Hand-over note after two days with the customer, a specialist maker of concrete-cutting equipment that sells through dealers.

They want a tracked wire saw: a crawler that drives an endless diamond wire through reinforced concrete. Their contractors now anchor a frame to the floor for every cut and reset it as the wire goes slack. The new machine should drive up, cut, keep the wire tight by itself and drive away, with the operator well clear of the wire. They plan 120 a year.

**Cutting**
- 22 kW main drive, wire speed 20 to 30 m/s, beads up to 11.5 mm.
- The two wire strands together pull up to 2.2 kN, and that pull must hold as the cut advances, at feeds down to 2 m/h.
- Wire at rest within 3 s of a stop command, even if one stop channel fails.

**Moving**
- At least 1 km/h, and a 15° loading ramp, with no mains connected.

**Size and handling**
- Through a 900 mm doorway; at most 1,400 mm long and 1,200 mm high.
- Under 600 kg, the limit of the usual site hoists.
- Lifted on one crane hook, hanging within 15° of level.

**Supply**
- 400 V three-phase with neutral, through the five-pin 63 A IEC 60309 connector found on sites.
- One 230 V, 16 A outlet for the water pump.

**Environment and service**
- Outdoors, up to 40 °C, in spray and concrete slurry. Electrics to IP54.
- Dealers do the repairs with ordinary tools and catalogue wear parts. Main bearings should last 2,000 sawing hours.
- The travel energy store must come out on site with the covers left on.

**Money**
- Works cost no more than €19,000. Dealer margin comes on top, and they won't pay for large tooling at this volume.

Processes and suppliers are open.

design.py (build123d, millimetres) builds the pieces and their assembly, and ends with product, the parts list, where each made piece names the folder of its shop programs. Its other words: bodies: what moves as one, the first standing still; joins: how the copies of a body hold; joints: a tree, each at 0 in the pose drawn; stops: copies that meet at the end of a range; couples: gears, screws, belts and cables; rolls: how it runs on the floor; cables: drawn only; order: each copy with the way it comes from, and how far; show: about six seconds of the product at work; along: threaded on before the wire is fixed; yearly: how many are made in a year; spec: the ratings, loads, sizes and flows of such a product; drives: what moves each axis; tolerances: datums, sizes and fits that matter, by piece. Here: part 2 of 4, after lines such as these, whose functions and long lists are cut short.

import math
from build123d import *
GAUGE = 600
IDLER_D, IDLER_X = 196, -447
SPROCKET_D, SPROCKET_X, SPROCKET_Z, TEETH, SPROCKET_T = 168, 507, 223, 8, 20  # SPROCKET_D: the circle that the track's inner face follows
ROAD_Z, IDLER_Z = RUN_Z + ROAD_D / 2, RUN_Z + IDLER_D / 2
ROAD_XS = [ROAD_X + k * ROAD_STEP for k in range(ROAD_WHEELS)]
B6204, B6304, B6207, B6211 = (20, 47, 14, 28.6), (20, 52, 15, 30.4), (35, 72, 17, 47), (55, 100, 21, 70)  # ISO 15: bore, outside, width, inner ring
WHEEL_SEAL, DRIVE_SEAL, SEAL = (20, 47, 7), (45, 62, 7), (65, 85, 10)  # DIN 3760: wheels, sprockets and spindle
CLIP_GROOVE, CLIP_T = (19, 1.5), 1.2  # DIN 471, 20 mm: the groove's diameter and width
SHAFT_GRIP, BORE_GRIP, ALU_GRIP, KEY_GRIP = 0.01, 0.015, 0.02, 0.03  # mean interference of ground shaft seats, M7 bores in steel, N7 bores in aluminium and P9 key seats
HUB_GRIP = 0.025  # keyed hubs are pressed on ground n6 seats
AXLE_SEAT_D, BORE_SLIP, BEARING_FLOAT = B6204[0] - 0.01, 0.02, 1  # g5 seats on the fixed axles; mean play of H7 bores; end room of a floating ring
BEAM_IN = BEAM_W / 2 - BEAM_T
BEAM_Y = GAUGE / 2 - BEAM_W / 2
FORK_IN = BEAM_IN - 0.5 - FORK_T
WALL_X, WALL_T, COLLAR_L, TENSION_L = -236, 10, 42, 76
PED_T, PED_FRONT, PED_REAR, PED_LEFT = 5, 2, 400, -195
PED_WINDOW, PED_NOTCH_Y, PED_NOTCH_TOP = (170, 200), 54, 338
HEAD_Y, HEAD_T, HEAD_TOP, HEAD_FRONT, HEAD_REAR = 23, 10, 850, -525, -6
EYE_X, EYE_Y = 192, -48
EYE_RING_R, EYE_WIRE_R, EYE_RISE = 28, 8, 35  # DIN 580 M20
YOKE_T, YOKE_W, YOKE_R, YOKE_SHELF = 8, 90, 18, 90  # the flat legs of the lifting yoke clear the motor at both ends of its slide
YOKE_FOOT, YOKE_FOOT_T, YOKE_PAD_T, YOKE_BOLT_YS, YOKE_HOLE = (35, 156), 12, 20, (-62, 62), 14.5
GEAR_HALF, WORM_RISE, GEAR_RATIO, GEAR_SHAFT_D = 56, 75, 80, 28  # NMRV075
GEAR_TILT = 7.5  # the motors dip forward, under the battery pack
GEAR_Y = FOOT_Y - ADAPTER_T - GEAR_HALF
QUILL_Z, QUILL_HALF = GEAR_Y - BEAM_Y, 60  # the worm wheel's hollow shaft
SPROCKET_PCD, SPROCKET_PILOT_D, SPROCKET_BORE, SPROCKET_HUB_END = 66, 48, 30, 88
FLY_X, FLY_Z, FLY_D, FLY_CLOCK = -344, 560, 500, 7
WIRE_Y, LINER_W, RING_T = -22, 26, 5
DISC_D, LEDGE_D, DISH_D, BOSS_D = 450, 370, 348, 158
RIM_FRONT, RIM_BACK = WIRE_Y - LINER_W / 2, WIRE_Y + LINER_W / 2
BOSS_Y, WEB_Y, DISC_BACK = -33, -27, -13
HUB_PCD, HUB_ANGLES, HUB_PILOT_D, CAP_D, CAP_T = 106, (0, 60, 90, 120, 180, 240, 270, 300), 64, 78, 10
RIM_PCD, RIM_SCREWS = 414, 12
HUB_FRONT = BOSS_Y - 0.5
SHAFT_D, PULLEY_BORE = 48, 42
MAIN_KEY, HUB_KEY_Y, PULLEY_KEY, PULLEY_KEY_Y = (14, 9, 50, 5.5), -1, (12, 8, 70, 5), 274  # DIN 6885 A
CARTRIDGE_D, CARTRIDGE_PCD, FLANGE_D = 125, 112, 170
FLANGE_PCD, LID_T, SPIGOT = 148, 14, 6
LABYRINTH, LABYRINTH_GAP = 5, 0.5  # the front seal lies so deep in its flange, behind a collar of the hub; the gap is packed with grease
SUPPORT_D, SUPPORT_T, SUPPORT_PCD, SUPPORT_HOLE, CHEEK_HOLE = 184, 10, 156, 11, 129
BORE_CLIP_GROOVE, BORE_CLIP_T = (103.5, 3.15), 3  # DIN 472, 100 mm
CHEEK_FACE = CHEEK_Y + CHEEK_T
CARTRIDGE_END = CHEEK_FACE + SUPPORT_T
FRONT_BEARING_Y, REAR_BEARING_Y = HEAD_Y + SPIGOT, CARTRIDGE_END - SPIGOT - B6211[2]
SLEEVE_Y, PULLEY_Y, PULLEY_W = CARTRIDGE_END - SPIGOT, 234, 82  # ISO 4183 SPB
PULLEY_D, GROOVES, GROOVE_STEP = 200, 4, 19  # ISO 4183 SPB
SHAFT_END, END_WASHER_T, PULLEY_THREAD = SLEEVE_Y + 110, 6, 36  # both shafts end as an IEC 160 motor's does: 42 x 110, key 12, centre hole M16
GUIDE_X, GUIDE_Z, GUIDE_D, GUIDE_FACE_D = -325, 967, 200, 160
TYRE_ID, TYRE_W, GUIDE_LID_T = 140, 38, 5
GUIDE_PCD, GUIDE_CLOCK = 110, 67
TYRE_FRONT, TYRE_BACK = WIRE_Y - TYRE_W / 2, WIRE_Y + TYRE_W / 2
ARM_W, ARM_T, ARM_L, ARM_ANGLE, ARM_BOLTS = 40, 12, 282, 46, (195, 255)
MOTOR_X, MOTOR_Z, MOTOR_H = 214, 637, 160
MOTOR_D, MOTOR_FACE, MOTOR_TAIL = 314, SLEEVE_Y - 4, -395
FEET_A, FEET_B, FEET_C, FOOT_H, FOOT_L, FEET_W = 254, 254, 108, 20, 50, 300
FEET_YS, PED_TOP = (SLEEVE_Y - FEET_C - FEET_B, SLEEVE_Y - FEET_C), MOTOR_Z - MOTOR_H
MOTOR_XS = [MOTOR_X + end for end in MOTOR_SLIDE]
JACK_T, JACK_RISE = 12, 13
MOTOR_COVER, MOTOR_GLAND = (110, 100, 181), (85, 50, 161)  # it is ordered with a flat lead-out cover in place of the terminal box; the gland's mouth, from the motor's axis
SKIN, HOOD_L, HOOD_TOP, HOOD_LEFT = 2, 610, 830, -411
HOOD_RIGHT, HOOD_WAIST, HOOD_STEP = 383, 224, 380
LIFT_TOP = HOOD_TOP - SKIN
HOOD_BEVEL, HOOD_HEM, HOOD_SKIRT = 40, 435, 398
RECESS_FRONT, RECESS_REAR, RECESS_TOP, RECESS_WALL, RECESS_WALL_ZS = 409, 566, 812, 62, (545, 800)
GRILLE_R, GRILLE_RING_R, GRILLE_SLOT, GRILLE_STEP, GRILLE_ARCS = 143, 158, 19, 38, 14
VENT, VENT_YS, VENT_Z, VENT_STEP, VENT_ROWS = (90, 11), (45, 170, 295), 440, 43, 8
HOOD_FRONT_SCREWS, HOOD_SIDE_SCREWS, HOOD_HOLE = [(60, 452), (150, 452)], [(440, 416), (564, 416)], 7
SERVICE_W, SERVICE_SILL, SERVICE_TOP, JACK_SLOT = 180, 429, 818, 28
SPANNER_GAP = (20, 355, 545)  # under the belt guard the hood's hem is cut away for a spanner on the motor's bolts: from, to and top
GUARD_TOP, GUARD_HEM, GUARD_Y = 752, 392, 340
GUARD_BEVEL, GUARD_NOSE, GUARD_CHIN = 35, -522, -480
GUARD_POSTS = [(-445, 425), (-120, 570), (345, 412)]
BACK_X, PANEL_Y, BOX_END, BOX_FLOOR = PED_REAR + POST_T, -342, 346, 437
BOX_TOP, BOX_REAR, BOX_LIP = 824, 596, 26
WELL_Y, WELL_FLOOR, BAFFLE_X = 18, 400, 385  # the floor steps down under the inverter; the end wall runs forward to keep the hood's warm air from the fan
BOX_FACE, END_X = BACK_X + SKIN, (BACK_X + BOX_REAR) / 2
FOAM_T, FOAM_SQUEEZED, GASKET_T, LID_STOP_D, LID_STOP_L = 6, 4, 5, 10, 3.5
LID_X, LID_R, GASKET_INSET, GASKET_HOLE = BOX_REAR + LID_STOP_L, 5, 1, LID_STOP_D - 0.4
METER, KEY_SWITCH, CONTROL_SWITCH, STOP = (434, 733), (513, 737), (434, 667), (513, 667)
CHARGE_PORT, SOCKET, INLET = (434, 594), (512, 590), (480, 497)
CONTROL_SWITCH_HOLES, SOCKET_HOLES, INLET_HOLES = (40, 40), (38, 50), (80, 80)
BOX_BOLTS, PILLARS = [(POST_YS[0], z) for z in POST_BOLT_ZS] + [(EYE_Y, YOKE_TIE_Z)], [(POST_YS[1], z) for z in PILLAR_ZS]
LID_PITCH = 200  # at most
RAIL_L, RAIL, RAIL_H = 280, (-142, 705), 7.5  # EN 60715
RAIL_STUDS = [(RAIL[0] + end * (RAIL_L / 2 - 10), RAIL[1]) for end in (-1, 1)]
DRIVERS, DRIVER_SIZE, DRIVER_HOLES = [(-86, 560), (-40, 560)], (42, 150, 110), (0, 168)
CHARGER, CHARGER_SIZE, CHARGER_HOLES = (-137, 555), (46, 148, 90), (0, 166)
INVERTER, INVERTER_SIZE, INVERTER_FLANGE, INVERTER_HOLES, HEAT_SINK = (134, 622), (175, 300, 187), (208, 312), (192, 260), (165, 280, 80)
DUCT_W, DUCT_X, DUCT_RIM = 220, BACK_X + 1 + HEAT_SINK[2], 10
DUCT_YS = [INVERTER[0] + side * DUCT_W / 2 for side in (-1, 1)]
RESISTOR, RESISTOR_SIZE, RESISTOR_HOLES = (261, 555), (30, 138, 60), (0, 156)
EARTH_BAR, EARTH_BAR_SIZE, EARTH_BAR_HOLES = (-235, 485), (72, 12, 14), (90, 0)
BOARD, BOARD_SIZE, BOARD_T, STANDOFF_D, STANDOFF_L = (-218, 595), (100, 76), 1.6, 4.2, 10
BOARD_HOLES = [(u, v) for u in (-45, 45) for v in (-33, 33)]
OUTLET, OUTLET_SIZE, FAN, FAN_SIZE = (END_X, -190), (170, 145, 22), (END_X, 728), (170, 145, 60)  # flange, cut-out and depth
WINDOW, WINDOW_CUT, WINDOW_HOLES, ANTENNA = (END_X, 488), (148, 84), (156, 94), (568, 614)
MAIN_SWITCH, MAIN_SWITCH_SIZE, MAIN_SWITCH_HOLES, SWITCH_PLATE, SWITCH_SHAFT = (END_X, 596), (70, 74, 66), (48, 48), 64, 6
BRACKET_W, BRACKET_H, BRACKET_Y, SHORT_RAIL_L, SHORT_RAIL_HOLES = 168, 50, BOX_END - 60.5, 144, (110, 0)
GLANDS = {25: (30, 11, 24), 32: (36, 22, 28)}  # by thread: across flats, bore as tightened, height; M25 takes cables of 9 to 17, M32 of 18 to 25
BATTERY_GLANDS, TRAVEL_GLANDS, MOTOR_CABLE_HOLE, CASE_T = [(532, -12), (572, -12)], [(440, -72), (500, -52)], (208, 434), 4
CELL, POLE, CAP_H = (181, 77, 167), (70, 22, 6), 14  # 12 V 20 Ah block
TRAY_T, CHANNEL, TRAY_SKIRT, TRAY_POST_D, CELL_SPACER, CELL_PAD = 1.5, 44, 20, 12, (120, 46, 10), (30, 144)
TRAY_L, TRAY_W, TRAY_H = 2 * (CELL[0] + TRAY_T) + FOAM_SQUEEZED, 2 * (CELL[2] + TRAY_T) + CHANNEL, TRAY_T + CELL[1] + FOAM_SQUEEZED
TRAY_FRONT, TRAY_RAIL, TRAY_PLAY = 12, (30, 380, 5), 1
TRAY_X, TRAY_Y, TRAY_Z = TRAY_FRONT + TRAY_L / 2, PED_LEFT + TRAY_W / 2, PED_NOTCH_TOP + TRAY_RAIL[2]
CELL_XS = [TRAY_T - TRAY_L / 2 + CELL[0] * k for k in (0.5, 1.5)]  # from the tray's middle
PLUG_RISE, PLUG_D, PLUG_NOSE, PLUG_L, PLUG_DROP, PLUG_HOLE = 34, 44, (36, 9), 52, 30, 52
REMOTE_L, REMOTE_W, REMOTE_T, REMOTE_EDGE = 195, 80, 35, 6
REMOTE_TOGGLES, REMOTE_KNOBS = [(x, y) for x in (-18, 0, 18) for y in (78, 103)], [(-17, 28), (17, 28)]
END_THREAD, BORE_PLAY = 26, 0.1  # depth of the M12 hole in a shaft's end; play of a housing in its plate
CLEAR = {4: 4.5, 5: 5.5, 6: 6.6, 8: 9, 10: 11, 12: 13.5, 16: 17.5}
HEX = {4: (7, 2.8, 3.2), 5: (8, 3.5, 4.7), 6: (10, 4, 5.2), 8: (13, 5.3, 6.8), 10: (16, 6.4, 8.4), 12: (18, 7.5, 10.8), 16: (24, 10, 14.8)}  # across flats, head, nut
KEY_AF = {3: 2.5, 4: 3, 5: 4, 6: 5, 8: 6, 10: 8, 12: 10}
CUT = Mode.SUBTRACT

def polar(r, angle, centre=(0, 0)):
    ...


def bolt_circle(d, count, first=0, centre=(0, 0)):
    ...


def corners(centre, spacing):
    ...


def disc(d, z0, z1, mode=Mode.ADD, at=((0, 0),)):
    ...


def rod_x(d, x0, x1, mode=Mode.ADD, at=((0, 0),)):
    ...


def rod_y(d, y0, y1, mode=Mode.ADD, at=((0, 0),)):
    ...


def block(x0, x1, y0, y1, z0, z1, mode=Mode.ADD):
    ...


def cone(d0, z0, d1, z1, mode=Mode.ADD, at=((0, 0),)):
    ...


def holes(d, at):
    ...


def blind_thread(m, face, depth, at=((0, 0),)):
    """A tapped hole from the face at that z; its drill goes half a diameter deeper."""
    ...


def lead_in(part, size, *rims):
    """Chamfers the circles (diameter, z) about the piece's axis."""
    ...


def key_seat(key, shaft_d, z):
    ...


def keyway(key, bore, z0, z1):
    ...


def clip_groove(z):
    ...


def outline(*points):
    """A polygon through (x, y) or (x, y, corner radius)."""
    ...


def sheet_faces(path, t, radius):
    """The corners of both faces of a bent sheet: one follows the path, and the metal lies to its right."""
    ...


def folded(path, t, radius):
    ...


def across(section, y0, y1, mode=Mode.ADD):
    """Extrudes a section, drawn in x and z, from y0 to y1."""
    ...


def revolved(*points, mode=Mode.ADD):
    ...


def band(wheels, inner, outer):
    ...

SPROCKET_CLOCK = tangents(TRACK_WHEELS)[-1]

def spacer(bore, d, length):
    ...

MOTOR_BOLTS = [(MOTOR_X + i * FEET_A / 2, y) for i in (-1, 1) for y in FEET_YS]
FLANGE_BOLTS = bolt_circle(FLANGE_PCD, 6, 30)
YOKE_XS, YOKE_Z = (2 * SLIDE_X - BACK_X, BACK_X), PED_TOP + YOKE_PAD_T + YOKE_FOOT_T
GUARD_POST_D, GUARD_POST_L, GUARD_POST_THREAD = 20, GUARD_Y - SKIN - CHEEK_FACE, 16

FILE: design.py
def make_battery_spacer():  # drawn free: it lies between the two rows and presses them to the tray's walls
    with BuildPart() as strip:
        with BuildSketch():
            RectangleRounded(*CELL_SPACER[:2], 5)
            Circle(TRAY_POST_D / 2 + 3, mode=CUT)
        extrude(amount=CELL_SPACER[2])
    return strip.part


def make_battery_pad():  # drawn free: the pads are squeezed by a third, and take up the batteries' scatter
    with BuildPart() as pad:
        with BuildSketch():
            RectangleRounded(*CELL_PAD, 3)
        extrude(amount=FOAM_T)
    return pad.part


# ---- Spindle, flywheel and guide pulley
CARTRIDGE_BOLTS, SUPPORT_BOLTS = bolt_circle(CARTRIDGE_PCD, 6), bolt_circle(SUPPORT_PCD, 6, 30)
SPINDLE_BORE, BORE_CLIP_Y = B6211[1] + BORE_SLIP, FRONT_BEARING_Y + B6211[2]
HUB_BOLTS = [polar(HUB_PCD / 2, a) for a in HUB_ANGLES]
RIM_BOLTS = bolt_circle(RIM_PCD, RIM_SCREWS)
CARTRIDGE_THREAD, COUNTERBORE = 14, (11, 6)
HUB_FLANGE_D, HUB_FLANGE_Y, FRONT_SEAL_Y = 130, DISC_BACK + 18, HEAD_Y - LID_T + LABYRINTH
COLLAR_Y, HUB_SPIGOT_D, SLEEVE_BORE = FRONT_SEAL_Y - 2 * LABYRINTH_GAP, HUB_PILOT_D - 0.05, PULLEY_BORE + 0.1


def make_spindle():
    nose, front, rear = HUB_FRONT + 2, FRONT_BEARING_Y + 0.5, SLEEVE_Y - 0.5
    hub_seat, pulley_seat, bearing_seat = SHAFT_D + HUB_GRIP, PULLEY_BORE + HUB_GRIP, B6211[0] + SHAFT_GRIP
    with BuildPart() as spindle:
        disc(hub_seat, nose, front)
        disc(bearing_seat, front, rear)
        disc(pulley_seat, rear, SHAFT_END)
        disc(64, FRONT_BEARING_Y + B6211[2], REAR_BEARING_Y)
        lead_in(spindle, 1, (hub_seat, nose), (pulley_seat, SHAFT_END), (bearing_seat, front), (bearing_seat, rear))
        key_seat(MAIN_KEY, SHAFT_D, HUB_KEY_Y)
        key_seat(PULLEY_KEY, PULLEY_BORE, PULLEY_KEY_Y)
        blind_thread(12, nose, END_THREAD)
        blind_thread(16, SHAFT_END, -PULLEY_THREAD)
    return spindle.part


def make_spindle_housing():  # the front bearing lies between the flange and a circlip, and the rear one floats
    with BuildPart() as housing:
        disc(CARTRIDGE_D, HEAD_Y, CARTRIDGE_END)
        disc(SPINDLE_BORE, HEAD_Y, CARTRIDGE_END, CUT)
        disc(BORE_CLIP_GROOVE[0], BORE_CLIP_Y, BORE_CLIP_Y + BORE_CLIP_GROOVE[1], CUT)
        lead_in(housing, 1, *[(d, z) for d in (CARTRIDGE_D, SPINDLE_BORE) for z in (HEAD_Y, CARTRIDGE_END)])
        blind_thread(6, HEAD_Y, CARTRIDGE_THREAD, CARTRIDGE_BOLTS)
        blind_thread(6, CARTRIDGE_END, -CARTRIDGE_THREAD, CARTRIDGE_BOLTS)
    return housing.part


def make_spindle_support():  # it slides over the housing and is screwed to the cheek where it then lies: its wide holes take up the weldment's scatter
    with BuildPart() as ring:
        disc(SUPPORT_D, 0, SUPPORT_T)
        disc(CARTRIDGE_D + BORE_PLAY, 0, SUPPORT_T, CUT)
        lead_in(ring, 1, (CARTRIDGE_D + BORE_PLAY, 0))
        disc(SUPPORT_HOLE, 0, SUPPORT_T, CUT, SUPPORT_BOLTS)
    return ring.part


def seal_carrier(d, flange_bolts, end_play, sunk=0):
    with BuildPart() as lid:
        disc(d, 0, LID_T)
        disc(B6211[1] - 0.07, end_play - SPIGOT, 0)
        disc(76, -SPIGOT, LID_T, CUT)
        disc(90, -SPIGOT, -3, CUT)
        disc(SEAL[1], LID_T - SEAL[2] - sunk, LID_T, CUT)
        lead_in(lid, 0.8, (B6211[1] - 0.07, end_play - SPIGOT), (SEAL[1], LID_T), (d, LID_T))
        disc(CLEAR[6], 0, LID_T, CUT, CARTRIDGE_BOLTS)
        if flange_bolts:
            disc(COUNTERBORE[0], LID_T - COUNTERBORE[1], LID_T, CUT, CARTRIDGE_BOLTS)
            disc(CLEAR[8], 0, LID_T, CUT, flange_bolts)
    return lid.part


def make_spindle_flange():
    return seal_carrier(FLANGE_D, FLANGE_BOLTS, 0.2, LABYRINTH)


def make_spindle_cover():
    return seal_carrier(CARTRIDGE_D - 1, [], BEARING_FLOAT)


def make_pulley_sleeve():  # hardened and ground for the seal
    length = PULLEY_Y - SLEEVE_Y
    with BuildPart() as sleeve:
        disc(SEAL[0], 0, length)
        disc(SLEEVE_BORE, 0, length, CUT)
        lead_in(sleeve, 1, *[(d, z) for d in (SEAL[0], SLEEVE_BORE) for z in (0, length)])
    return sleeve.part


def make_end_washer():
    return spacer(CLEAR[16], 64, END_WASHER_T)


def make_flywheel_hub():  # its flange throws the slurry off; the seal's land is hardened and ground
    with BuildPart() as hub:
        disc(HUB_SPIGOT_D, HUB_FRONT, DISC_BACK)
        disc(HUB_FLANGE_D, DISC_BACK, HUB_FLANGE_Y)
        disc(SEAL[1] - 2 * LABYRINTH_GAP, DISC_BACK, COLLAR_Y)
        disc(SEAL[0], DISC_BACK, FRONT_BEARING_Y)
        disc(SHAFT_D, HUB_FRONT, FRONT_BEARING_Y, CUT)
        lead_in(hub, 0.8, (HUB_SPIGOT_D, HUB_FRONT), (SHAFT_D, HUB_FRONT), (SHAFT_D, FRONT_BEARING_Y), (SEAL[0], FRONT_BEARING_Y))
        keyway(MAIN_KEY, SHAFT_D, HUB_FRONT, FRONT_BEARING_Y)
        disc(12, DISC_BACK, HUB_FLANGE_Y, CUT, HUB_BOLTS)
    return hub.part


def make_hub_cap():
    with BuildPart() as cap:
        disc(CAP_D, 0, CAP_T)
        lead_in(cap, 1.5, (CAP_D, CAP_T))
        disc(CLEAR[12], 0, CAP_T, CUT)
        cone(27, CAP_T, 0, CAP_T - 27 / 2, CUT)
    return cap.part


GROOVE_HALF, GROOVE_DEEP, GROOVE_R = 9, 20, 4.5  # the V for an 11.5 mm beaded wire
FLY_FRONT, FLY_BACK = RIM_FRONT - RING_T, RIM_BACK + RING_T
DISH_SLOPE = BOSS_Y - FLY_FRONT


def make_flywheel_disc():
    with BuildPart() as wheel:
        revolved((HUB_PILOT_D / 2, BOSS_Y), (BOSS_D / 2, BOSS_Y), (BOSS_D / 2 + WEB_Y - BOSS_Y, WEB_Y), (DISH_D / 2, WEB_Y), (DISH_D / 2, FLY_FRONT + DISH_SLOPE),
                 (DISH_D / 2 + DISH_SLOPE, FLY_FRONT), (LEDGE_D / 2, FLY_FRONT), (LEDGE_D / 2, RIM_FRONT), (DISC_D / 2, RIM_FRONT), (DISC_D / 2, RIM_BACK),
                 (LEDGE_D / 2, RIM_BACK), (LEDGE_D / 2, FLY_BACK), (DISH_D / 2, FLY_BACK), (DISH_D / 2, DISC_BACK), (HUB_PILOT_D / 2, DISC_BACK))
        lead_in(wheel, 0.8, (HUB_PILOT_D, DISC_BACK), (DISC_D, RIM_FRONT), (DISC_D, RIM_BACK))
        disc(CLEAR[12], FLY_FRONT, FLY_BACK, CUT, HUB_BOLTS)
        disc(CLEAR[10], FLY_FRONT, FLY_BACK, CUT, RIM_BOLTS)
    return wheel.part


def make_rim_ring():
    with BuildPart() as ring:
        with BuildSketch():
            Circle(FLY_D / 2)
            Circle((LEDGE_D + 0.6) / 2, mode=CUT)
            holes(CLEAR[10], RIM_BOLTS)
        extrude(amount=RING_T)
    return ring.part


def wire_groove(r):
    return (r, -GROOVE_HALF), (r - GROOVE_DEEP, 0, GROOVE_R), (r, GROOVE_HALF)


def make_liner():
    bore, out, half = DISC_D / 2 - 2, FLY_D / 2 - 2, LINER_W / 2 + 1.3  # drawn free: the disc stretches it and the rings squeeze it
    with BuildPart() as liner:
        revolved((bore, -half), (out, -half), *wire_groove(out), (out, half), (bore, half))
    return liner.part


GUIDE_BOLTS = bolt_circle(GUIDE_PCD, 4)
GUIDE_BEARING_Y = TYRE_BACK - 2 * B6304[2]
GUIDE_THREAD, GUIDE_RECESS_D, GUIDE_SINK_D = 16, 39, 13.6
GUIDE_TAIL_Y, GUIDE_PIN = HEAD_Y + 24, (12, 11, 10)  # a spanner holds the axle by this pin while its nut is tightened: diameter, length and flats


def make_guide_arm():
    with BuildPart() as arm:
        with BuildSketch():
            add(outline((-ARM_L, -ARM_W / 2, 3), (24, -ARM_W / 2, 16), (24, ARM_W / 2, 16), (-ARM_L, ARM_W / 2, 3)))
            Circle(16.5 / 2, mode=CUT)
            holes(12, [(-r, 0) for r in ARM_BOLTS])
        extrude(amount=ARM_T)
    return arm.part


def make_guide_axle():
    nose, (pin, length, flats) = GUIDE_BEARING_Y - 5, GUIDE_PIN
    with BuildPart() as axle:
        disc(AXLE_SEAT_D, nose, TYRE_BACK)
        disc(27, TYRE_BACK, HEAD_Y - ARM_T)
        disc(16, TYRE_BACK, GUIDE_TAIL_Y)
        disc(pin, GUIDE_TAIL_Y, GUIDE_TAIL_Y + length)
        lead_in(axle, 0.8, (AXLE_SEAT_D, nose), (pin, GUIDE_TAIL_Y + length))
        lead_in(axle, 1.5, (16, GUIDE_TAIL_Y))
        clip_groove(GUIDE_BEARING_Y - CLIP_GROOVE[1] / 2)
        for side in (-1, 1):
            block(-pin, pin, side * flats / 2, side * pin, GUIDE_TAIL_Y + 1, GUIDE_TAIL_Y + length, CUT)
    return axle.part


def make_guide_hub():
    back = TYRE_BACK + GUIDE_LID_T
    with BuildPart() as hub:
        disc(TYRE_ID, TYRE_FRONT, TYRE_BACK)
        disc(GUIDE_FACE_D, TYRE_BACK, back)
        disc(B6304[1] - ALU_GRIP, TYRE_FRONT, TYRE_BACK, CUT)
        disc(40, TYRE_FRONT, back, CUT)
        lead_in(hub, 1, (TYRE_ID, TYRE_FRONT), (B6304[1] - ALU_GRIP, TYRE_FRONT), (GUIDE_FACE_D, back))
        blind_thread(6, TYRE_FRONT, GUIDE_THREAD, GUIDE_BOLTS)
    return hub.part


def make_guide_cover():
    reach = TYRE_FRONT - GUIDE_BEARING_Y + 0.2
    with BuildPart() as cover:
        disc(GUIDE_FACE_D, 0, GUIDE_LID_T)
        disc(B6304[1] - 0.1, reach, 0)
        disc(GUIDE_RECESS_D, reach, -1, CUT)
        lead_in(cover, 2, (GUIDE_FACE_D, GUIDE_LID_T))
        lead_in(cover, 0.5, (B6304[1] - 0.1, reach))
        disc(CLEAR[6], 0, GUIDE_LID_T, CUT, GUIDE_BOLTS)
        cone(GUIDE_SINK_D, GUIDE_LID_T, CLEAR[6], GUIDE_LID_T - (GUIDE_SINK_D - CLEAR[6]) / 2, CUT, GUIDE_BOLTS)
    return cover.part


def make_guide_tyre():
    bore, out, half = TYRE_ID / 2 - 3, GUIDE_D / 2, TYRE_W / 2 + 0.8  # drawn free: the hub stretches it more than 2600 rpm does, and the cover squeezes it
    with BuildPart() as tyre:
        revolved((bore, -half), (out, -half, 8), *wire_groove(out), (out, half, 8), (bore, half))
    return tyre.part


def make_belt_pulley():
    rim = PULLEY_D / 2 + 3.5
    grooves = [p for k in range(GROOVES) for z in [12.5 + k * GROOVE_STEP] for p in ((rim, z - 8.2), (rim - 17.5, z - 2.2), (rim - 17.5, z + 2.2), (rim, z + 8.2))]
    with BuildPart() as pulley:
        revolved((PULLEY_BORE / 2, 0), (42, 0), (42, 32), (78, 32), (78, 0), (rim, 0), *grooves, (rim, PULLEY_W), (78, PULLEY_W), (78, 50), (42, 50), (42, PULLEY_W), (PULLEY_BORE / 2, PULLEY_W))
        keyway(PULLEY_KEY, PULLEY_BORE, 0, PULLEY_W)
    return pulley.part


def make_belt():
    wheels = [(FLY_X, FLY_Z, PULLEY_D / 2), (MOTOR_X, MOTOR_Z, PULLEY_D / 2)]
    with BuildPart() as belt:
        across(band(wheels, 3.5, 6.5), 4, PULLEY_W - 4)
        for k in range(GROOVES):
            y = 12.5 + k * GROOVE_STEP
            across(band(wheels, -9, 4), y - 3.9, y + 3.9)  # ribs drawn square
    return belt.part


def make_main_motor():
    r, cowl, bolts = MOTOR_D / 2, MOTOR_TAIL + 115, [(x - MOTOR_X, y) for x, y in MOTOR_BOLTS]
    (width, length, top), (mouth, gland_y, _) = MOTOR_COVER, MOTOR_GLAND
    with BuildPart() as motor:
        with BuildSketch(Plane.XZ.offset(-(MOTOR_FACE - 30))):
            Circle(r - 20)
            with PolarLocations(r - 12, 28):
                Rectangle(22, 5)
        extrude(amount=MOTOR_FACE - 30 - cowl)
        rod_y(2 * r - 24, MOTOR_FACE - 30, MOTOR_FACE - 12)
        rod_y(140, MOTOR_FACE - 12, MOTOR_FACE)
        rod_y(2 * r, MOTOR_TAIL, cowl)
        chamfer(motor.edges().group_by(Axis.Y)[0], 14)
        for side in (-1, 1):
            for y in FEET_YS:
                block(side * 80, side * FEET_W / 2, y - FOOT_L / 2, y + FOOT_L / 2, -MOTOR_H, FOOT_H - MOTOR_H)
            block(side * 80, side * 100, FEET_YS[0] - FOOT_L / 2, FEET_YS[1] + FOOT_L / 2, -MOTOR_H, -70)
        block(-width / 2, width / 2, gland_y - length / 2, gland_y + length / 2, r - 35, top)
        rod_x(36, 0, mouth, at=[MOTOR_GLAND[1:]])
        disc(36, 0, r, at=[(0, -110)])  # for its own eye bolt, which is taken out once it stands
        disc(12, r - 22, r, CUT, [(0, -110)])
        disc(30, FOOT_H - MOTOR_H, -70, CUT, bolts)
        disc(14.5, -MOTOR_H, FOOT_H - MOTOR_H, CUT, bolts)
        rod_y(172, cowl + 50, MOTOR_FACE - 50, CUT)
        rod_y(2 * r - 34, MOTOR_TAIL + 3, cowl - 10, CUT)
        rod_y(60.2, MOTOR_TAIL + 3, MOTOR_FACE, CUT)
        with BuildSketch(Plane.XZ.offset(-MOTOR_TAIL)):
            with Locations(*[(x, 0) for x in range(-104, 105, 13)]):
                Rectangle(8, 2 * r)
            Circle(r - 24, mode=Mode.INTERSECT)
        extrude(amount=-3, mode=CUT)
    return motor.part


def make_motor_rotor():
    with BuildPart() as rotor:
        disc(60, MOTOR_TAIL + 30, SLEEVE_Y)
        disc(170, MOTOR_TAIL + 175, MOTOR_FACE - 60)
        disc(PULLEY_BORE + SHAFT_GRIP, SLEEVE_Y, SHAFT_END)
        with BuildSketch(Plane.XY.offset(MOTOR_TAIL + 35)):
            with PolarLocations(70, 7):
                Rectangle(96, 4)
        extrude(amount=50)
        key_seat(PULLEY_KEY, PULLEY_BORE, PULLEY_KEY_Y)
        disc(16, SHAFT_END - PULLEY_THREAD, SHAFT_END, CUT)
    return rotor.part


# ---- Hood and belt guard
HOOD_PATH = [(0, HOOD_HEM), (0, HOOD_TOP - HOOD_BEVEL), (HOOD_BEVEL, HOOD_TOP), (HOOD_L, HOOD_TOP), (HOOD_L, HOOD_SKIRT)]
HOOD_INSIDE = sheet_faces(HOOD_PATH, SKIN, SKIN)[1]


def make_hood_top():
    with BuildPart() as hood:
        across(folded(HOOD_PATH, SKIN, SKIN), HOOD_LEFT, HOOD_RIGHT)
        block(-1, HOOD_STEP, HOOD_WAIST, HOOD_RIGHT, HOOD_SKIRT, HOOD_TOP, CUT)
        disc(24, LIFT_TOP, HOOD_TOP, CUT, [(EYE_X, EYE_Y)])  # the lifting eye clamps the roof to the lifting beam
        rod_x(HOOD_HOLE, 0, SKIN, CUT, HOOD_FRONT_SCREWS)
        with BuildSketch(Plane.YZ):  # for the jack screw, under the belt guard
            with Locations((FEET_YS[1], HOOD_HEM)):
                SlotCenterToCenter(2 * (PED_TOP + JACK_RISE - HOOD_HEM), JACK_SLOT, rotation=90)
        extrude(amount=SKIN, mode=CUT)
        with BuildSketch(Plane.YZ.offset(HOOD_L)):
            with Locations(*[(y, VENT_Z + k * VENT_STEP) for y in VENT_YS for k in range(VENT_ROWS)]):
                SlotOverall(*VENT)
        extrude(amount=-SKIN, mode=CUT)
    return hood.part


def grille():
    with BuildSketch() as pattern:
        with PolarLocations(0, 4, 45):
            for k in range(4):
                with Locations((GRILLE_SLOT + k * GRILLE_STEP, GRILLE_SLOT / 2)):
                    Rectangle(GRILLE_SLOT, GRILLE_R, align=(Align.CENTER, Align.MIN))
        Circle(GRILLE_R, mode=Mode.INTERSECT)
        Circle(9)
        with PolarLocations(GRILLE_RING_R, GRILLE_ARCS, 90):
            Circle(4.5)
        for k in range(GRILLE_ARCS):
            SlotArc(Edge.make_circle(GRILLE_RING_R, start_angle=-7.5, end_angle=7.5).rotate(Axis.Z, 90 + (k + 0.5) * 360 / GRILLE_ARCS), 9)
    return pattern.sketch


def make_hood_left():
    with BuildPart() as side:
        with BuildSketch():
            add(outline(*HOOD_INSIDE, (RECESS_REAR, HOOD_SKIRT, 3), (RECESS_REAR, RECESS_TOP, 10), (RECESS_FRONT, RECESS_TOP, 10), (RECESS_FRONT, HOOD_HEM, 32)))
            add(Pos(MOTOR_X, MOTOR_Z) * grille(), mode=CUT)
        extrude(amount=SKIN)
        fold = RECESS_FRONT + 2 * SKIN  # the recess's front wall is folded in from the opening
        across(folded([(RECESS_FRONT - SKIN, SKIN), (fold, SKIN), (fold, SKIN - RECESS_WALL)], SKIN, SKIN), *RECESS_WALL_ZS)
    return side.part


def make_hood_right():
    rear, skirt, (start, end, hem) = HOOD_L - SKIN, HOOD_STEP - 16, SPANNER_GAP
    notch = [(MOTOR_XS[1] + 42, hem), (MOTOR_XS[1] + 42, MOTOR_Z + 42, 40), (MOTOR_XS[0] - 42, MOTOR_Z + 42, 40), (MOTOR_XS[0] - 42, hem)]  # it clears the motor's shaft
    with BuildPart() as side:
        extrude(folded([(SKIN, HOOD_WAIST), (HOOD_STEP, HOOD_WAIST), (HOOD_STEP, HOOD_RIGHT), (rear, HOOD_RIGHT)], SKIN, SKIN), HOOD_TOP)
        across(outline(*HOOD_INSIDE, (skirt, HOOD_SKIRT), (skirt, HOOD_HEM), (end, HOOD_HEM), (end, hem, 10), *notch, (start, hem, 10), (start, HOOD_HEM)), 0, HOOD_RIGHT + 1, Mode.INTERSECT)
        with BuildSketch(Plane.XZ.offset(-HOOD_RIGHT)):  # for breakers, main switch, antenna and fan
            with Locations((END_X, (SERVICE_SILL + SERVICE_TOP) / 2)):
                RectangleRounded(SERVICE_W, SERVICE_TOP - SERVICE_SILL, 6)
        extrude(amount=SKIN, mode=CUT)
        rod_y(HOOD_HOLE, HOOD_RIGHT - SKIN, HOOD_RIGHT, CUT, HOOD_SIDE_SCREWS)
    return side.part


GUARD_REAR = HOOD_STEP - 2
GUARD_PATH = [(GUARD_CHIN, GUARD_HEM), (GUARD_NOSE, GUARD_TOP - GUARD_BEVEL), (GUARD_NOSE + GUARD_BEVEL, GUARD_TOP), (GUARD_REAR, GUARD_TOP)]


def make_guard_top():
    with BuildPart() as guard:
        across(folded(GUARD_PATH, SKIN, SKIN), HEAD_Y + HEAD_T + 2, GUARD_Y)
        block(-4, GUARD_REAR, 0, HOOD_WAIST + 2, GUARD_HEM, GUARD_TOP, CUT)
    return guard.part


def make_guard_side():
    chin, *wrap = sheet_faces(GUARD_PATH, SKIN, SKIN)[1]
    relief = Vector(chin[:2]) + (Vector(wrap[0][:2]) - Vector(chin[:2])).normalized() * 8
    with BuildPart() as side:
        section = folded([(GUARD_Y, GUARD_TOP), (GUARD_Y, GUARD_HEM), (CHEEK_FACE + 3, GUARD_HEM)], SKIN, SKIN)
        extrude(Plane.YZ.offset(GUARD_NOSE) * section, GUARD_REAR - GUARD_NOSE, dir=(1, 0, 0))
        across(outline((GUARD_CHIN + 6, 0), (GUARD_CHIN + 6, relief.Y), (relief.X, relief.Y), *wrap, (GUARD_REAR, 0)), 0, GUARD_Y + 1, Mode.INTERSECT)
        rod_y(10, GUARD_Y - SKIN, GUARD_Y, CUT, GUARD_POSTS)
    return side.part


def make_guard_back():  # shuts the belt's room toward the head
    chin, *wrap, end = sheet_faces(GUARD_PATH, SKIN + 3, SKIN)[1]
    with BuildPart() as back:
        with BuildSketch():
            add(outline((chin[0], chin[1], 4), *wrap, (-4, end[1], 4), (-4, chin[1], 4)))
            holes(SUPPORT_D + 10, [(FLY_X, FLY_Z)])
            holes(GUARD_POST_D + 10, GUARD_POSTS[:2])
        extrude(amount=SKIN)
    return back.part


def make_roof_strip():  # drawn free: it lies on the control box, and the roof squeezes it
    with BuildPart() as strip:
        across(outline((-15, 0), (15, 0), (15, 5, 2), (-15, 5, 2)), 0, 250)
    return strip.part


def make_lifting_eye():  # DIN 580 M20
    with BuildPart() as eye:
        with Locations((0, 0, EYE_RISE)):
            Torus(EYE_RING_R, EYE_WIRE_R, rotation=(90, 0, 0))
        cone(40, 0, 30, 13)
        disc(20, -30, 0)
    return eye.part


# ---- Control box
INVERTER_STUDS = corners(INVERTER, INVERTER_HOLES)
CASE_STUDS = [p for case in (*[(at, DRIVER_HOLES) for at in DRIVERS], (CHARGER, CHARGER_HOLES), (RESISTOR, RESISTOR_HOLES), (EARTH_BAR, EARTH_BAR_HOLES)) for p in corners(*case)]
BOARD_SCREWS = [(BOARD[0] + u, BOARD[1] + v) for u, v in BOARD_HOLES]
PANEL_M4, WINDOW_M4, BRACKET_M5 = corners(CONTROL_SWITCH, CONTROL_SWITCH_HOLES) + corners(SOCKET, SOCKET_HOLES), corners(WINDOW, WINDOW_HOLES), corners(WINDOW, SHORT_RAIL_HOLES)
ROUND_CONTROLS = [METER, KEY_SWITCH, STOP, CHARGE_PORT]
GLAND_HOLE, INLET_HOLE, BARREL_HOLE = {m: m + 0.5 for m in GLANDS}, 72, 22.5

AIRWAY = (DUCT_YS[0] + DUCT_RIM, DUCT_YS[1] - DUCT_RIM)
CLINCH = {4: (5.4, 7.9), 5: (6.4, 8.7)}  # self-clinching nuts: shank and body


def make_control_box():  # back and roof
    with BuildPart() as box:
        across(folded([(BACK_X, WELL_FLOOR), (BACK_X, BOX_TOP), (BOX_REAR - SKIN, BOX_TOP)], SKIN, SKIN), PANEL_Y + SKIN, BOX_END - SKIN)
        block(BACK_X, BOX_FACE, PANEL_Y, WELL_Y, WELL_FLOOR, BOX_FLOOR, CUT)
        block(BACK_X, BOX_FACE, *AIRWAY, WELL_FLOOR + SKIN + DUCT_RIM, BOX_TOP - SKIN - DUCT_RIM, CUT)
        for d, at in ((CLEAR[8], BOX_BOLTS), (5, RAIL_STUDS), (4, CASE_STUDS), (STANDOFF_D, BOARD_SCREWS)):
            rod_x(d, BACK_X, BOX_FACE, CUT, at)
    return box.part


def make_box_floor():
    path = [(BOX_END - SKIN, WELL_FLOOR), (WELL_Y, WELL_FLOOR), (WELL_Y, BOX_FLOOR), (PANEL_Y + SKIN, BOX_FLOOR)]
    with BuildPart() as floor:
        extrude(Plane.YZ.offset(BOX_FACE) * folded(path, SKIN, SKIN), BOX_REAR - SKIN - BOX_FACE, dir=(1, 0, 0))
        block(BOX_FACE + DUCT_RIM / 2, DUCT_X - DUCT_RIM, *AIRWAY, WELL_FLOOR, WELL_FLOOR + SKIN, CUT)
        with BuildSketch(Plane.XY.offset(BOX_FLOOR)):
            with Locations(OUTLET):
                Rectangle(OUTLET_SIZE[1], OUTLET_SIZE[1])
            for m, at in ((25, BATTERY_GLANDS), (32, TRAVEL_GLANDS)):
                with Locations(*at):
                    Circle(GLAND_HOLE[m] / 2)
        extrude(amount=SKIN, mode=CUT)
    return floor.part


def make_air_duct():  # welded tight to back, roof and floor
    (left, right), (y, z), (width, height, _) = DUCT_YS, INVERTER, HEAT_SINK
    with BuildPart() as duct:
        section = folded([(BOX_FACE, right), (DUCT_X, right), (DUCT_X, left), (BOX_FACE, left)], SKIN, SKIN)
        extrude(Plane.XY.offset(WELL_FLOOR + SKIN) * section, BOX_TOP - WELL_FLOOR - 2 * SKIN, dir=(0, 0, 1))
        fillet(duct.edges().group_by(Axis.Z)[-1].group_by(Axis.X)[0], SKIN)
        block(DUCT_X - SKIN, DUCT_X, y - width / 2 - 2, y + width / 2 + 2, z - height / 2 - 2, z + height / 2 + 2, CUT)
        for d, at in ((6, INVERTER_STUDS), (CLEAR[8], PILLARS), (GLAND_HOLE[32], [MOTOR_CABLE_HOLE])):
            rod_x(d, DUCT_X - SKIN, DUCT_X, CUT, at)
    return duct.part


def box_end(inward, front, floor, openings, windows=()):
    """An end wall of the control box, with its outer face at y = 0."""
    with BuildPart() as wall:
        across(outline((front, floor), (BOX_REAR - SKIN, floor), (BOX_REAR - SKIN, BOX_TOP), (front, BOX_TOP, 2 * SKIN)), *sorted((0, inward * SKIN)))
        for d, at in openings:
            rod_y(d, -SKIN, SKIN, CUT, at)
        for (x, z), (width, height) in windows:
            block(x - width / 2, x + width / 2, -SKIN, SKIN, z - height / 2, z + height / 2, CUT)
    return wall.part


def make_control_panel():
    return box_end(1, BACK_X, BOX_FLOOR, [(BARREL_HOLE, ROUND_CONTROLS), (42, [CONTROL_SWITCH, SOCKET]), (INLET_HOLE, [INLET]), (CLINCH[4][0], PANEL_M4), (CLINCH[5][0], corners(INLET, INLET_HOLES))])


def make_end_wall():
    openings = [(BARREL_HOLE, [ANTENNA]), (CLINCH[4][0], WINDOW_M4), (2 * SWITCH_SHAFT, [MAIN_SWITCH]), (CLEAR[4], corners(MAIN_SWITCH, MAIN_SWITCH_HOLES))]
    return box_end(-1, BAFFLE_X, WELL_FLOOR, openings, [(WINDOW, WINDOW_CUT), (FAN, (FAN_SIZE[1], FAN_SIZE[1]))])


def make_breaker_bracket():
    half, back, wall = BRACKET_W / 2, BRACKET_Y - SKIN, BOX_END - SKIN
    with BuildPart() as bracket:
        extrude(folded([(half, wall), (half, back), (-half, back), (-half, wall)], SKIN, SKIN), BRACKET_H / 2, both=True)
        rod_y(CLINCH[5][0], back, BRACKET_Y, CUT, corners((0, 0), SHORT_RAIL_HOLES))
    return bracket.part


def make_inlet_plate():
    with BuildPart() as plate:
        with BuildSketch():
            RectangleRounded(2 * (INLET[0] - BACK_X), 108, 4)
            Circle(INLET_HOLE / 2, mode=CUT)
            holes(CLEAR[5], corners((0, 0), INLET_HOLES))
        extrude(amount=SKIN)
    return plate.part


def box_outline(inset):
    """The corners of the box as seen from the rear, so far inside its walls."""
    left, step, right, floor, well, top = PANEL_Y + inset, WELL_Y + inset, BOX_END - inset, BOX_FLOOR + inset, WELL_FLOOR + inset, BOX_TOP - inset
    return [(left, floor), (step, floor), (step, well), (right, well), (right, top), (left, top)]


def spaced(points, pitch):
    """Places at the corners of a polygon, and evenly along each of its sides."""
    sides = [(a, b, math.ceil(math.dist(a, b) / pitch)) for a, b in zip(points, points[1:] + points[:1])]
    return [(a[0] + (b[0] - a[0]) * k / count, a[1] + (b[1] - a[1]) * k / count) for a, b, count in sides for k in range(count)]


LID_SCREWS = spaced(box_outline(BOX_LIP / 2), LID_PITCH)


def box_face(thickness, inset, hole, opening=True):
    with BuildPart() as face:
        with BuildSketch():
            add(outline(*[(*corner, LID_R if inset else 0) for corner in box_outline(inset)]))
            if opening:
                add(outline(*[(*corner, LID_R) for corner in box_outline(BOX_LIP)]), mode=CUT)
            holes(hole, LID_SCREWS)
        extrude(amount=thickness)
    return face.part


def make_box_frame():  # welded tight all round, so that the gasket has an unbroken seat
    return box_face(SKIN, 0, CLINCH[5][0])


def make_box_lid():
    return box_face(SKIN, GASKET_INSET, 6, opening=False)


def make_lid_gasket():  # drawn free: the lid squeezes it down to the stops, which its holes grip
    return box_face(GASKET_T, GASKET_INSET, GASKET_HOLE)


def make_control_board():
    with BuildPart() as board:
        with BuildSketch():
            RectangleRounded(*BOARD_SIZE, 3)
            holes(3.2, BOARD_HOLES)
        extrude(amount=BOARD_T)
    return board.part


def din_rail(length, screws):
    with BuildPart() as rail:
        hat = [(-17.5, RAIL_H), (-12.5, RAIL_H), (-12.5, 1), (12.5, 1), (12.5, RAIL_H), (17.5, RAIL_H), (17.5, RAIL_H - 1), (13.5, RAIL_H - 1), (13.5, 0), (-13.5, 0), (-13.5, RAIL_H - 1), (-17.5, RAIL_H - 1)]
        extrude(Plane.YZ.offset(-length / 2) * outline(*hat), length, dir=(1, 0, 0))
        disc(CLEAR[5], 0, 1, CUT, corners((0, 0), (screws, 0)))
    return rail.part


# Place along the rail, width, height and depth: y on the box's back, x behind the window
MODULES = {"Radio receiver": (-238, 45, 90, 70), "Converter": (-194, 32, 90, 100), "Safety relay": (-160, 23, 98, 110), "Travel contactor": (-115, 54, 90, 80), "Main contactor": (-52, 55, 96, 110)}
BREAKERS = {"Main breaker": (END_X - 36, 72, 80, 70), "Charger breaker": (END_X + 9, 18, 80, 70), "Socket breaker": (END_X + 27, 18, 80, 70), "Branch fuses": (END_X + 54, 36, 80, 70)}


def make_module(name):
    _, width, height, depth = (MODULES | BREAKERS)[name]
    with BuildPart() as module:
        block(-width / 2, width / 2, -height / 2, height / 2, -4, depth - 20)
        block(-width / 2, width / 2, -22.5, 22.5, 0, depth)
        block(-width / 2, width / 2, -17.5, 17.5, -1, 0, CUT)
        block(-width / 2, width / 2, -16.9, 16.9, -4, 0, CUT)
    return module.part


def flanged_case(size, screws, hole):
    """A case whose base plate stands out for its screws."""
    width, height = (max(side, spacing + 3 * hole) for side, spacing in zip(size, screws))
    with BuildPart() as case:
        block(-width / 2, width / 2, -height / 2, height / 2, 0, CASE_T)
        block(-size[0] / 2, size[0] / 2, -size[1] / 2, size[1] / 2, 0, size[2])
        chamfer(case.edges().group_by(Axis.Z)[-1], 2)
        disc(hole, 0, CASE_T, CUT, corners((0, 0), screws))
    return case.part


def make_inverter():  # z = 0 is the gasket of its flange
    (width, height, depth), (sink_w, sink_h, sink) = INVERTER_SIZE, HEAT_SINK
    with BuildPart() as inverter:
        block(-width / 2, width / 2, -height / 2, height / 2, 0, depth - sink)
        chamfer(inverter.edges().group_by(Axis.Z)[-1], 2)
        Box(*INVERTER_FLANGE, CASE_T, align=(Align.CENTER, Align.CENTER, Align.MIN))
        disc(CLEAR[6], 0, CASE_T, CUT, corners((0, 0), INVERTER_HOLES))
        block(-sink_w / 2, sink_w / 2, -sink_h / 2, sink_h / 2, -sink, 0)
        with Locations((0, 0, -sink / 2 - 3)), GridLocations(12, 0, 13, 1):
            Box(9, sink_h, sink - 10, mode=CUT)
    return inverter.part


def make_braking_resistor():
    return flanged_case(RESISTOR_SIZE, RESISTOR_HOLES, CLEAR[4])


def make_charger():
    return flanged_case(CHARGER_SIZE, CHARGER_HOLES, CLEAR[4])


def make_travel_driver():
    return flanged_case(DRIVER_SIZE, DRIVER_HOLES, CLEAR[4])


def make_earth_bar():
    return flanged_case(EARTH_BAR_SIZE, EARTH_BAR_HOLES, CLEAR[4])


def filter_unit(size, rotor=0):  # a louvre over a filter mat, which clips into a square cut-out
    flange, half, depth = size[0] / 2, size[1] / 2 - 0.5, size[2]
    with BuildPart() as unit:
        extrude(outline(*[(i * flange, j * flange, 6) for i, j in ((-1, -1), (1, -1), (1, 1), (-1, 1))]), 5)
        block(-half, half, -half, half, -depth, 0)
        block(-half - 1.1, half + 1.1, -10, 10, -SKIN - 4, -SKIN)
        for k in range(-5, 6):
            block(6 - half, half - 6, k * half / 6 - 4, k * half / 6 + 4, -4, 5, CUT)
        block(3 - half, half - 3, 3 - half, half - 3, -depth, -16, CUT)
        if rotor:
            block(-half, half, -half, half, -depth, -22)
            disc(rotor, -depth, -22, CUT)
            disc(50, -depth, -22)
            with Locations((0, 0, 2 - depth)):
                Box(2 * half, 6, 4)
                Box(6, 2 * half, 4)
    return unit.part


def make_breaker_window():
    (width, height), (x, z) = WINDOW_CUT, WINDOW_HOLES
    with BuildPart() as window:
        block(-x / 2 - 7, x / 2 + 7, -z / 2 - 7, z / 2 + 7, 0, 4)
        block(-width / 2 - 4, width / 2 + 4, -height / 2 + 6, height / 2 - 6, 0, 22)
        chamfer(window.edges().group_by(Axis.Z)[-1], 3)
        rod_x(8, -50, 50, at=[(4 - height / 2, 9)])
        block(1 - width / 2, width / 2 - 1, -23.5, 23.5, 0, 19, CUT)
        disc(CLEAR[4], 0, 4, CUT, corners((0, 0), WINDOW_HOLES))
    return window.part


def make_antenna():
    with BuildPart() as antenna:
        cone(40, 0, 34, 21)
        fillet(antenna.edges().group_by(Axis.Z)[-1], 6)
        disc(22, -12, 0)
    return antenna.part


POLES, POLE_TOP = [(POLE[0], -POLE[1]), POLE[:2]], CELL[2] + POLE[2]  # plus and minus


def make_battery():
    with BuildPart() as battery:
        block(-CELL[0] / 2, CELL[0] / 2, -CELL[1] / 2, CELL[1] / 2, 0, CELL[2])
        fillet(battery.edges().filter_by(Axis.Z) + battery.edges().group_by(Axis.Z)[0], 4)
        disc(12, 0, POLE_TOP, at=POLES)
        disc(5, POLE_TOP - 10, POLE_TOP, CUT, POLES)
    return battery.part


def make_pole_cap():  # the pole's screw and lug, or its fuse, under a rubber cap
    with BuildPart() as cap:
        disc(22, 0, CAP_H)
        chamfer(cap.edges().group_by(Axis.Z)[-1], 2)
        disc(22, -POLE[2], 0)
        disc(13, -POLE[2], 0, CUT)
        disc(5, -7, 0)
    return cap.part


def make_battery_socket():
    with BuildPart() as socket:
        disc(PLUG_D, 0, PLUG_NOSE[1] + 2)
        disc(PLUG_NOSE[0], 1, PLUG_NOSE[1] + 2, CUT)
        disc(32, -10, 0)
        disc(29, -25, 0)
    return socket.part


def make_battery_plug():  # its two leads leave downward
    with BuildPart() as plug:
        disc(PLUG_D, 0, PLUG_L)
        chamfer(plug.edges().group_by(Axis.Z)[-1], 2)
        block(-10, 10, -PLUG_DROP, 0, PLUG_L - 34, PLUG_L - 2)
        disc(PLUG_NOSE[0], -PLUG_NOSE[1], 0)
    return plug.part


def make_gland(m):  # EN 62444
    flats, bore, height = GLANDS[m]
    with BuildPart() as gland:
        with BuildSketch():
            RegularPolygon(flats / 2, 6, major_radius=False)
        extrude(amount=6)
        disc(flats - 2, 0, height)
        disc(m, -9, 0)
        disc(bore, -9, height, CUT)
    return gland.part


def ring_nut(bore, flats):
    with BuildPart() as nut:
        with BuildSketch():
            RegularPolygon(flats / 2, 6, major_radius=False)
            Circle(bore / 2, mode=CUT)
        extrude(amount=5)
    return nut.part


def panel_barrel():
    disc(22, -12, 0)
    disc(20, -40, 0)


def make_battery_meter():
    with BuildPart() as meter:
        extrude(outline((-17, -15, 4), (17, -15, 4), (17, 15, 4), (-17, 15, 4)), 7)
        block(-11, 11, -8, 8, 6, 7, CUT)
        panel_barrel()
    return meter.part


def make_key_switch():
    with BuildPart() as switch:
        cone(31, 0, 27, 7)
        disc(16, 0, 10)
        block(-1, 1, -5, 5, 4, 10, CUT)
        panel_barrel()
    return switch.part


def make_stop_button():
    with BuildPart() as button:
        disc(30, 0, 12)
        disc(44, 10, 22)
        fillet(button.edges().group_by(Axis.Z)[-1], 7)
        panel_barrel()
    return button.part


def make_charge_port():
    with BuildPart() as port:
        extrude(outline((-22, -13, 10), (22, -13, 10), (22, 13, 10), (-22, 13, 10)), 4)
        disc(26, 0, 12)
        panel_barrel()
    return port.part


def make_main_switch():  # it lies behind the wall, and its square shaft reaches into the handle
    width, height, depth = MAIN_SWITCH_SIZE
    with BuildPart() as switch:
        block(-width / 2, width / 2, -height / 2, height / 2, -depth, 0)
        chamfer(switch.edges().group_by(Axis.Z)[0], 3)
        Box(SWITCH_SHAFT, SWITCH_SHAFT, 2 * (SKIN + 13))
        disc(4, -10, 0, CUT, corners((0, 0), MAIN_SWITCH_HOLES))
    return switch.part


def make_padlock_handle():
    with BuildPart() as handle:
        with BuildSketch():
            RectangleRounded(SWITCH_PLATE, SWITCH_PLATE, 4)
            holes(CLEAR[4], corners((0, 0), MAIN_SWITCH_HOLES))
        extrude(amount=4)
        cone(54, 4, 50, 16)
        extrude(Plane.XY.offset(4) * outline((-6, -25, 3), (6, -25, 3), (6, 25, 3), (-6, 25, 3)), 28)
        rod_x(8, -6, 6, CUT, [(-14, 23)])
        Box(SWITCH_SHAFT + 0.2, SWITCH_SHAFT + 0.2, 2 * 14, mode=CUT)
    return handle.part


def make_control_switch():
    with BuildPart() as switch:
        extrude(outline(*[(x, y, 3) for x, y in ((-25, -25), (25, -25), (25, 25), (-25, 25))]), 4)
        disc(41, -45, 0)
        disc(CLEAR[4], 0, 4, CUT, corners((0, 0), CONTROL_SWITCH_HOLES))
    return switch.part


def make_switch_knob():
    with BuildPart() as knob:
        cone(33, 0, 30, 8)
        extrude(outline((-4, -19, 2), (4, -19, 2), (4, 17, 2), (-4, 17, 2)), 22)
    return knob.part


def make_pump_socket():
    with BuildPart() as socket:
        extrude(outline((-25, -31, 5), (25, -31, 5), (25, 31, 5), (-25, 31, 5)), 4)
        disc(50, 0, 22)
        fillet(socket.edges().group_by(Axis.Z)[-1], 6)
        rod_x(9, -11, 11, at=[(27, 14)])
        disc(41, -30, 0)
        disc(CLEAR[4], 0, 4, CUT, corners((0, 0), SOCKET_HOLES))
    return socket.part


INLET_MOUTH, INLET_L, INLET_PIN_L = Pos(0, 2, 4) * Rot(10, 0, 0), 56, 36


def make_power_inlet():  # IEC 60309, 63 A
    with BuildPart() as inlet:
        with Locations(INLET_MOUTH):
            disc(70, -20, INLET_L)
            disc(80, -20, 16)
            disc(88, 14, 20)
            disc(62, INLET_L - INLET_PIN_L - 3, INLET_L, CUT)
        block(-60, 60, -60, 60, -40, 0, CUT)
        extrude(outline(*[(x, y, 8) for x, y in ((-48, -48), (48, -48), (48, 48), (-48, 48))]), 4)
        disc(68, -35, 0)
        disc(CLEAR[5], 0, 4, CUT, corners((0, 0), INLET_HOLES))
    return inlet.part


def make_inlet_pin():
    with BuildPart() as pin:
        disc(8, 0, INLET_PIN_L)
        fillet(pin.edges().group_by(Axis.Z)[-1], 3)
    return pin.part


def make_remote_case():
    half, low, top = REMOTE_W / 2, -REMOTE_EDGE, REMOTE_T - REMOTE_EDGE
    with BuildPart() as case:
        plan = outline((4 - half, low, 20), (half - 4, low, 20), (half, REMOTE_L + low, 8), (half - 20, REMOTE_L + low, 8), (half - 24, REMOTE_L - 20, 8), (24 - half, REMOTE_L - 20, 8),
                       (20 - half, REMOTE_L + low, 8), (-half, REMOTE_L + low, 8))
        extrude(Plane.XY.offset(low) * plan, REMOTE_T, dir=(0, 0, 1))
        fillet(case.edges().group_by(Axis.Z)[0], REMOTE_EDGE)
        chamfer(case.edges().group_by(Axis.Z)[-1], 2)
        block(-29, 29, 14, 160, top - 4, top, CUT)
        disc(6, top - 10, top, CUT, REMOTE_TOGGLES + REMOTE_KNOBS)
        rod_y(14, REMOTE_L - 26, REMOTE_L, CUT, [(0, REMOTE_T / 2 + low)])
    return case.part


def remote_panel(y0, y1):
    with BuildPart() as panel:
        block(-29, 29, y0, y1, 0, 2)
        disc(6, 0, 2, CUT, REMOTE_TOGGLES + REMOTE_KNOBS)
    return panel.part


def make_remote_toggle():
    with BuildPart() as toggle:
        disc(14, 0, 5)
        disc(6, -8, 0)
        cone(4, 5, 6, 16)
    return toggle.part


def make_remote_stop():
    with BuildPart() as button:
        disc(14, -6, 4)
        disc(24, 4, 10)
        fillet(button.edges().group_by(Axis.Z)[-1], 3)
    return button.part


def make_remote_knob():
    with BuildPart() as knob:
        cone(17, 0, 15, 13)
        disc(6, -8, 0)
    return knob.part


# ---- Standard parts
def bearing_rings(size):
    bore, outside, width, inner = size
    return spacer(bore, inner, width), spacer(inner + 0.6, outside, width)


def make_seal(size):
    with BuildPart() as seal:
        bore, outside, width = size
        revolved((bore / 2 - 0.3, 3), (bore / 2 + 2, 1), (bore / 2 + 3.5, 1), (bore / 2 + 3.5, width - 2), (outside / 2 - 2.5, width - 2), (outside / 2 - 2.5, 0), (outside / 2, 0), (outside / 2, width), (bore / 2 + 1, width))
    return seal.part


def make_circlip():
    with BuildPart() as clip:
        disc(24, 0, CLIP_T)
        disc(4.4, 0, CLIP_T, at=[(11.6, -4), (11.6, 4)])
        disc(CLIP_GROOVE[0], 0, CLIP_T, CUT)
        disc(2, 0, CLIP_T, CUT, [(11.6, -4), (11.6, 4)])
        block(0, 15, -1.5, 1.5, 0, CLIP_T, CUT)
    return clip.part


def make_bore_circlip():
    lugs = [(44, -14), (44, 14)]
    with BuildPart() as clip:
        disc(BORE_CLIP_GROOVE[0], 0, BORE_CLIP_T)
        disc(90, 0, BORE_CLIP_T, CUT)
        disc(9, 0, BORE_CLIP_T, at=lugs)
        disc(3.5, 0, BORE_CLIP_T, CUT, lugs)
        block(0, 60, -9, 9, 0, BORE_CLIP_T, CUT)
    return clip.part


def make_earth_terminal():
    with BuildPart() as lug:
        disc(13, 0, 1)
        block(-3, 3, 0, 14, 0, 1)
        rod_y(6, 10, 20, at=[(0, 3.2)])
        disc(6.4, 0, 1, CUT)
    return lug.part


def make_key(key):
    with BuildPart() as bar:
        with BuildSketch(Plane.YZ.offset(-key[3])):
            SlotOverall(key[2], key[0], rotation=90)
        extrude(amount=key[1])
    return bar.part


def make_screw(standard, m, length):
    with BuildPart() as screw:
        disc(m, -length, 0)
        lead_in(screw, min(0.6, 0.12 * m), (m, -length))
        if standard == "ISO4017":
            with BuildSketch():
                RegularPolygon(HEX[m][0] / 2, 6, major_radius=False)
            extrude(amount=HEX[m][1])
            return screw.part
        if standard == "ISO4762":
            top, flats = m, KEY_AF[m]
            disc({4: 7, 5: 8.5, 6: 10, 8: 13, 10: 16, 12: 18}[m], 0, top)
            chamfer(screw.edges().group_by(Axis.Z)[-1], 0.1 * m)
        elif standard == "ISO7380":
            top, flats, r = 0.55 * m, {3: 2, 4: 2.5, 5: 3, 6: 4, 8: 5, 10: 6}[m], m * (0.95 if m < 6 else 0.875)
            revolved((0, 0), (r, 0), (r, 0.15 * top), (0.75 * r, 0.72 * top, 0.5 * m), (0.42 * r, top), (0, top))
        else:
            top, flats = 0, {6: 4, 12: 8}[m]
            cone(2.24 * m, 0, m, -0.62 * m)
        with BuildSketch(Plane.XY.offset(top)):
            RegularPolygon(flats / 2, 6, major_radius=False)
        extrude(amount=-0.4 * m, mode=CUT)
    return screw.part


def make_nut(m, height, insert=0):
    with BuildPart() as nut:
        with BuildSketch():
            RegularPolygon(HEX[m][0] / 2, 6, major_radius=False)
        extrude(amount=height)
        if insert:
            cone(0.94 * HEX[m][0], height, 0.8 * HEX[m][0], height + insert)
        disc(m, 0, height + insert, CUT)
    return nut.part


def make_stud(m, length, foot=0):
    with BuildPart() as stud:
        disc(m, 0, length)
        lead_in(stud, min(0.6, 0.12 * m), (m, length))
        if foot:
            disc(2 * m + 1, 0, foot)
    return stud.part


def make_clinch_nut(m):
    shank, body = CLINCH[m]
    with BuildPart() as nut:
        disc(body, 0, 2)
        disc(shank, -0.9, 0)
        disc(m, -0.9, 2, CUT)
    return nut.part


# ---- Places
LEFT, RIGHT = -1, 1
SIDES = (LEFT, RIGHT)


def facing(side, x, y, z, turn=0):
    """The piece's z along y, toward that side; its x is turned up from the machine's x by turn."""
    return Pos(x, y, z) * Rot(0, -turn, 0) * Rot(-90 * side, 0, 0)


def rearward(x, y, z):
    """The piece's z toward the rear, its x along y and its y up."""
    return Plane.YZ.offset(x).location * Pos(y, z, 0)


def on_axis(place, z, way=1, at=(0, 0)):
    return place * Pos(*at, z) * Rot(90 - 90 * way, 0, 0)


road = [facing(RIGHT, x, s * GAUGE / 2, ROAD_Z) for s in SIDES for x in ROAD_XS]
idlers = [facing(RIGHT, IDLER_X, s * GAUGE / 2, IDLER_Z) for s in SIDES]
shimmed = [(road, 90, BEAM_IN), (idlers, 180, FORK_IN)]  # the shims' tabs point down and forward
tensioners = [Pos(WALL_X, s * GAUGE / 2, IDLER_Z) * Rot(0, -90, 0) for s in SIDES]
drives = [facing(s, SPROCKET_X, s * BEAM_Y, SPROCKET_Z, SPROCKET_CLOCK) for s in SIDES]
shaft_ends = [on_axis(p, *end) for p in drives for end in ((SPROCKET_HUB_END, 1), (QUILL_Z - QUILL_HALF, -1))]
gearboxes = [Pos(SPROCKET_X, s * GEAR_Y, SPROCKET_Z) * Rot(0, -GEAR_TILT, 0) for s in SIDES]
worms = [on_axis(p, WORM_RISE) for p in gearboxes]
servos = [p * Rot(90 * s, 0, 0) for p, s in zip(worms, SIDES)]  # their sockets face inward
head, fly = facing(RIGHT, FLY_X, 0, FLY_Z), facing(RIGHT, FLY_X, 0, FLY_Z, FLY_CLOCK)
rotor, guide = facing(RIGHT, MOTOR_X, 0, MOTOR_Z), facing(RIGHT, GUIDE_X, 0, GUIDE_Z, GUIDE_CLOCK)
jack = Pos(0, FEET_YS[1], PED_TOP + JACK_RISE) * Rot(0, -90, 0)
yoke_feet = [Pos(x - s * (YOKE_T + YOKE_FOOT[0] / 2), EYE_Y, 0) for x, s in zip(YOKE_XS, SIDES)]
yoke_bolts = [p * Pos(0, y, YOKE_Z) for p in yoke_feet for y in YOKE_BOLT_YS]
glands, motor_glands = ([on_axis(Pos(*p), BOX_FLOOR, -1) for p in at] for at in (BATTERY_GLANDS, TRAVEL_GLANDS))
motor_glands.append(on_axis(rearward(DUCT_X, *MOTOR_CABLE_HOLE), -SKIN, -1))
tray, pack_socket = Pos(TRAY_X, TRAY_Y, TRAY_Z), rearward(TRAY_FRONT + TRAY_L, TRAY_Y, TRAY_Z + PLUG_RISE)
pack_plug = on_axis(pack_socket, PLUG_NOSE[1] + 2)
tray_rails = [Pos(x - s * (PED_T + TRAY_RAIL[0] / 2), TRAY_Y, z) for z in (PED_NOTCH_TOP, TRAY_Z + TRAY_H + TRAY_T + TRAY_PLAY) for x, s in zip((PED_FRONT, PED_REAR), SIDES)]
cells = [tray * facing(-s, x, s * (TRAY_W / 2 - TRAY_T), TRAY_T + CELL[1] / 2, 180) for s in SIDES for x in CELL_XS]
poles = [on_axis(p, POLE_TOP, 1, at) for p in cells for at in POLES]
FUSED_POLE = 6  # the plus pole of the last block
ROW_YS = [s * (CHANNEL + CELL[2]) / 2 for s in SIDES]
pads = [*[on_axis(tray, TRAY_H, -1, (x, y)) for y in ROW_YS for x in CELL_XS], *[tray * Pos(TRAY_L / 2 - TRAY_T, y, TRAY_H / 2) * Rot(0, -90, 0) for y in ROW_YS]]
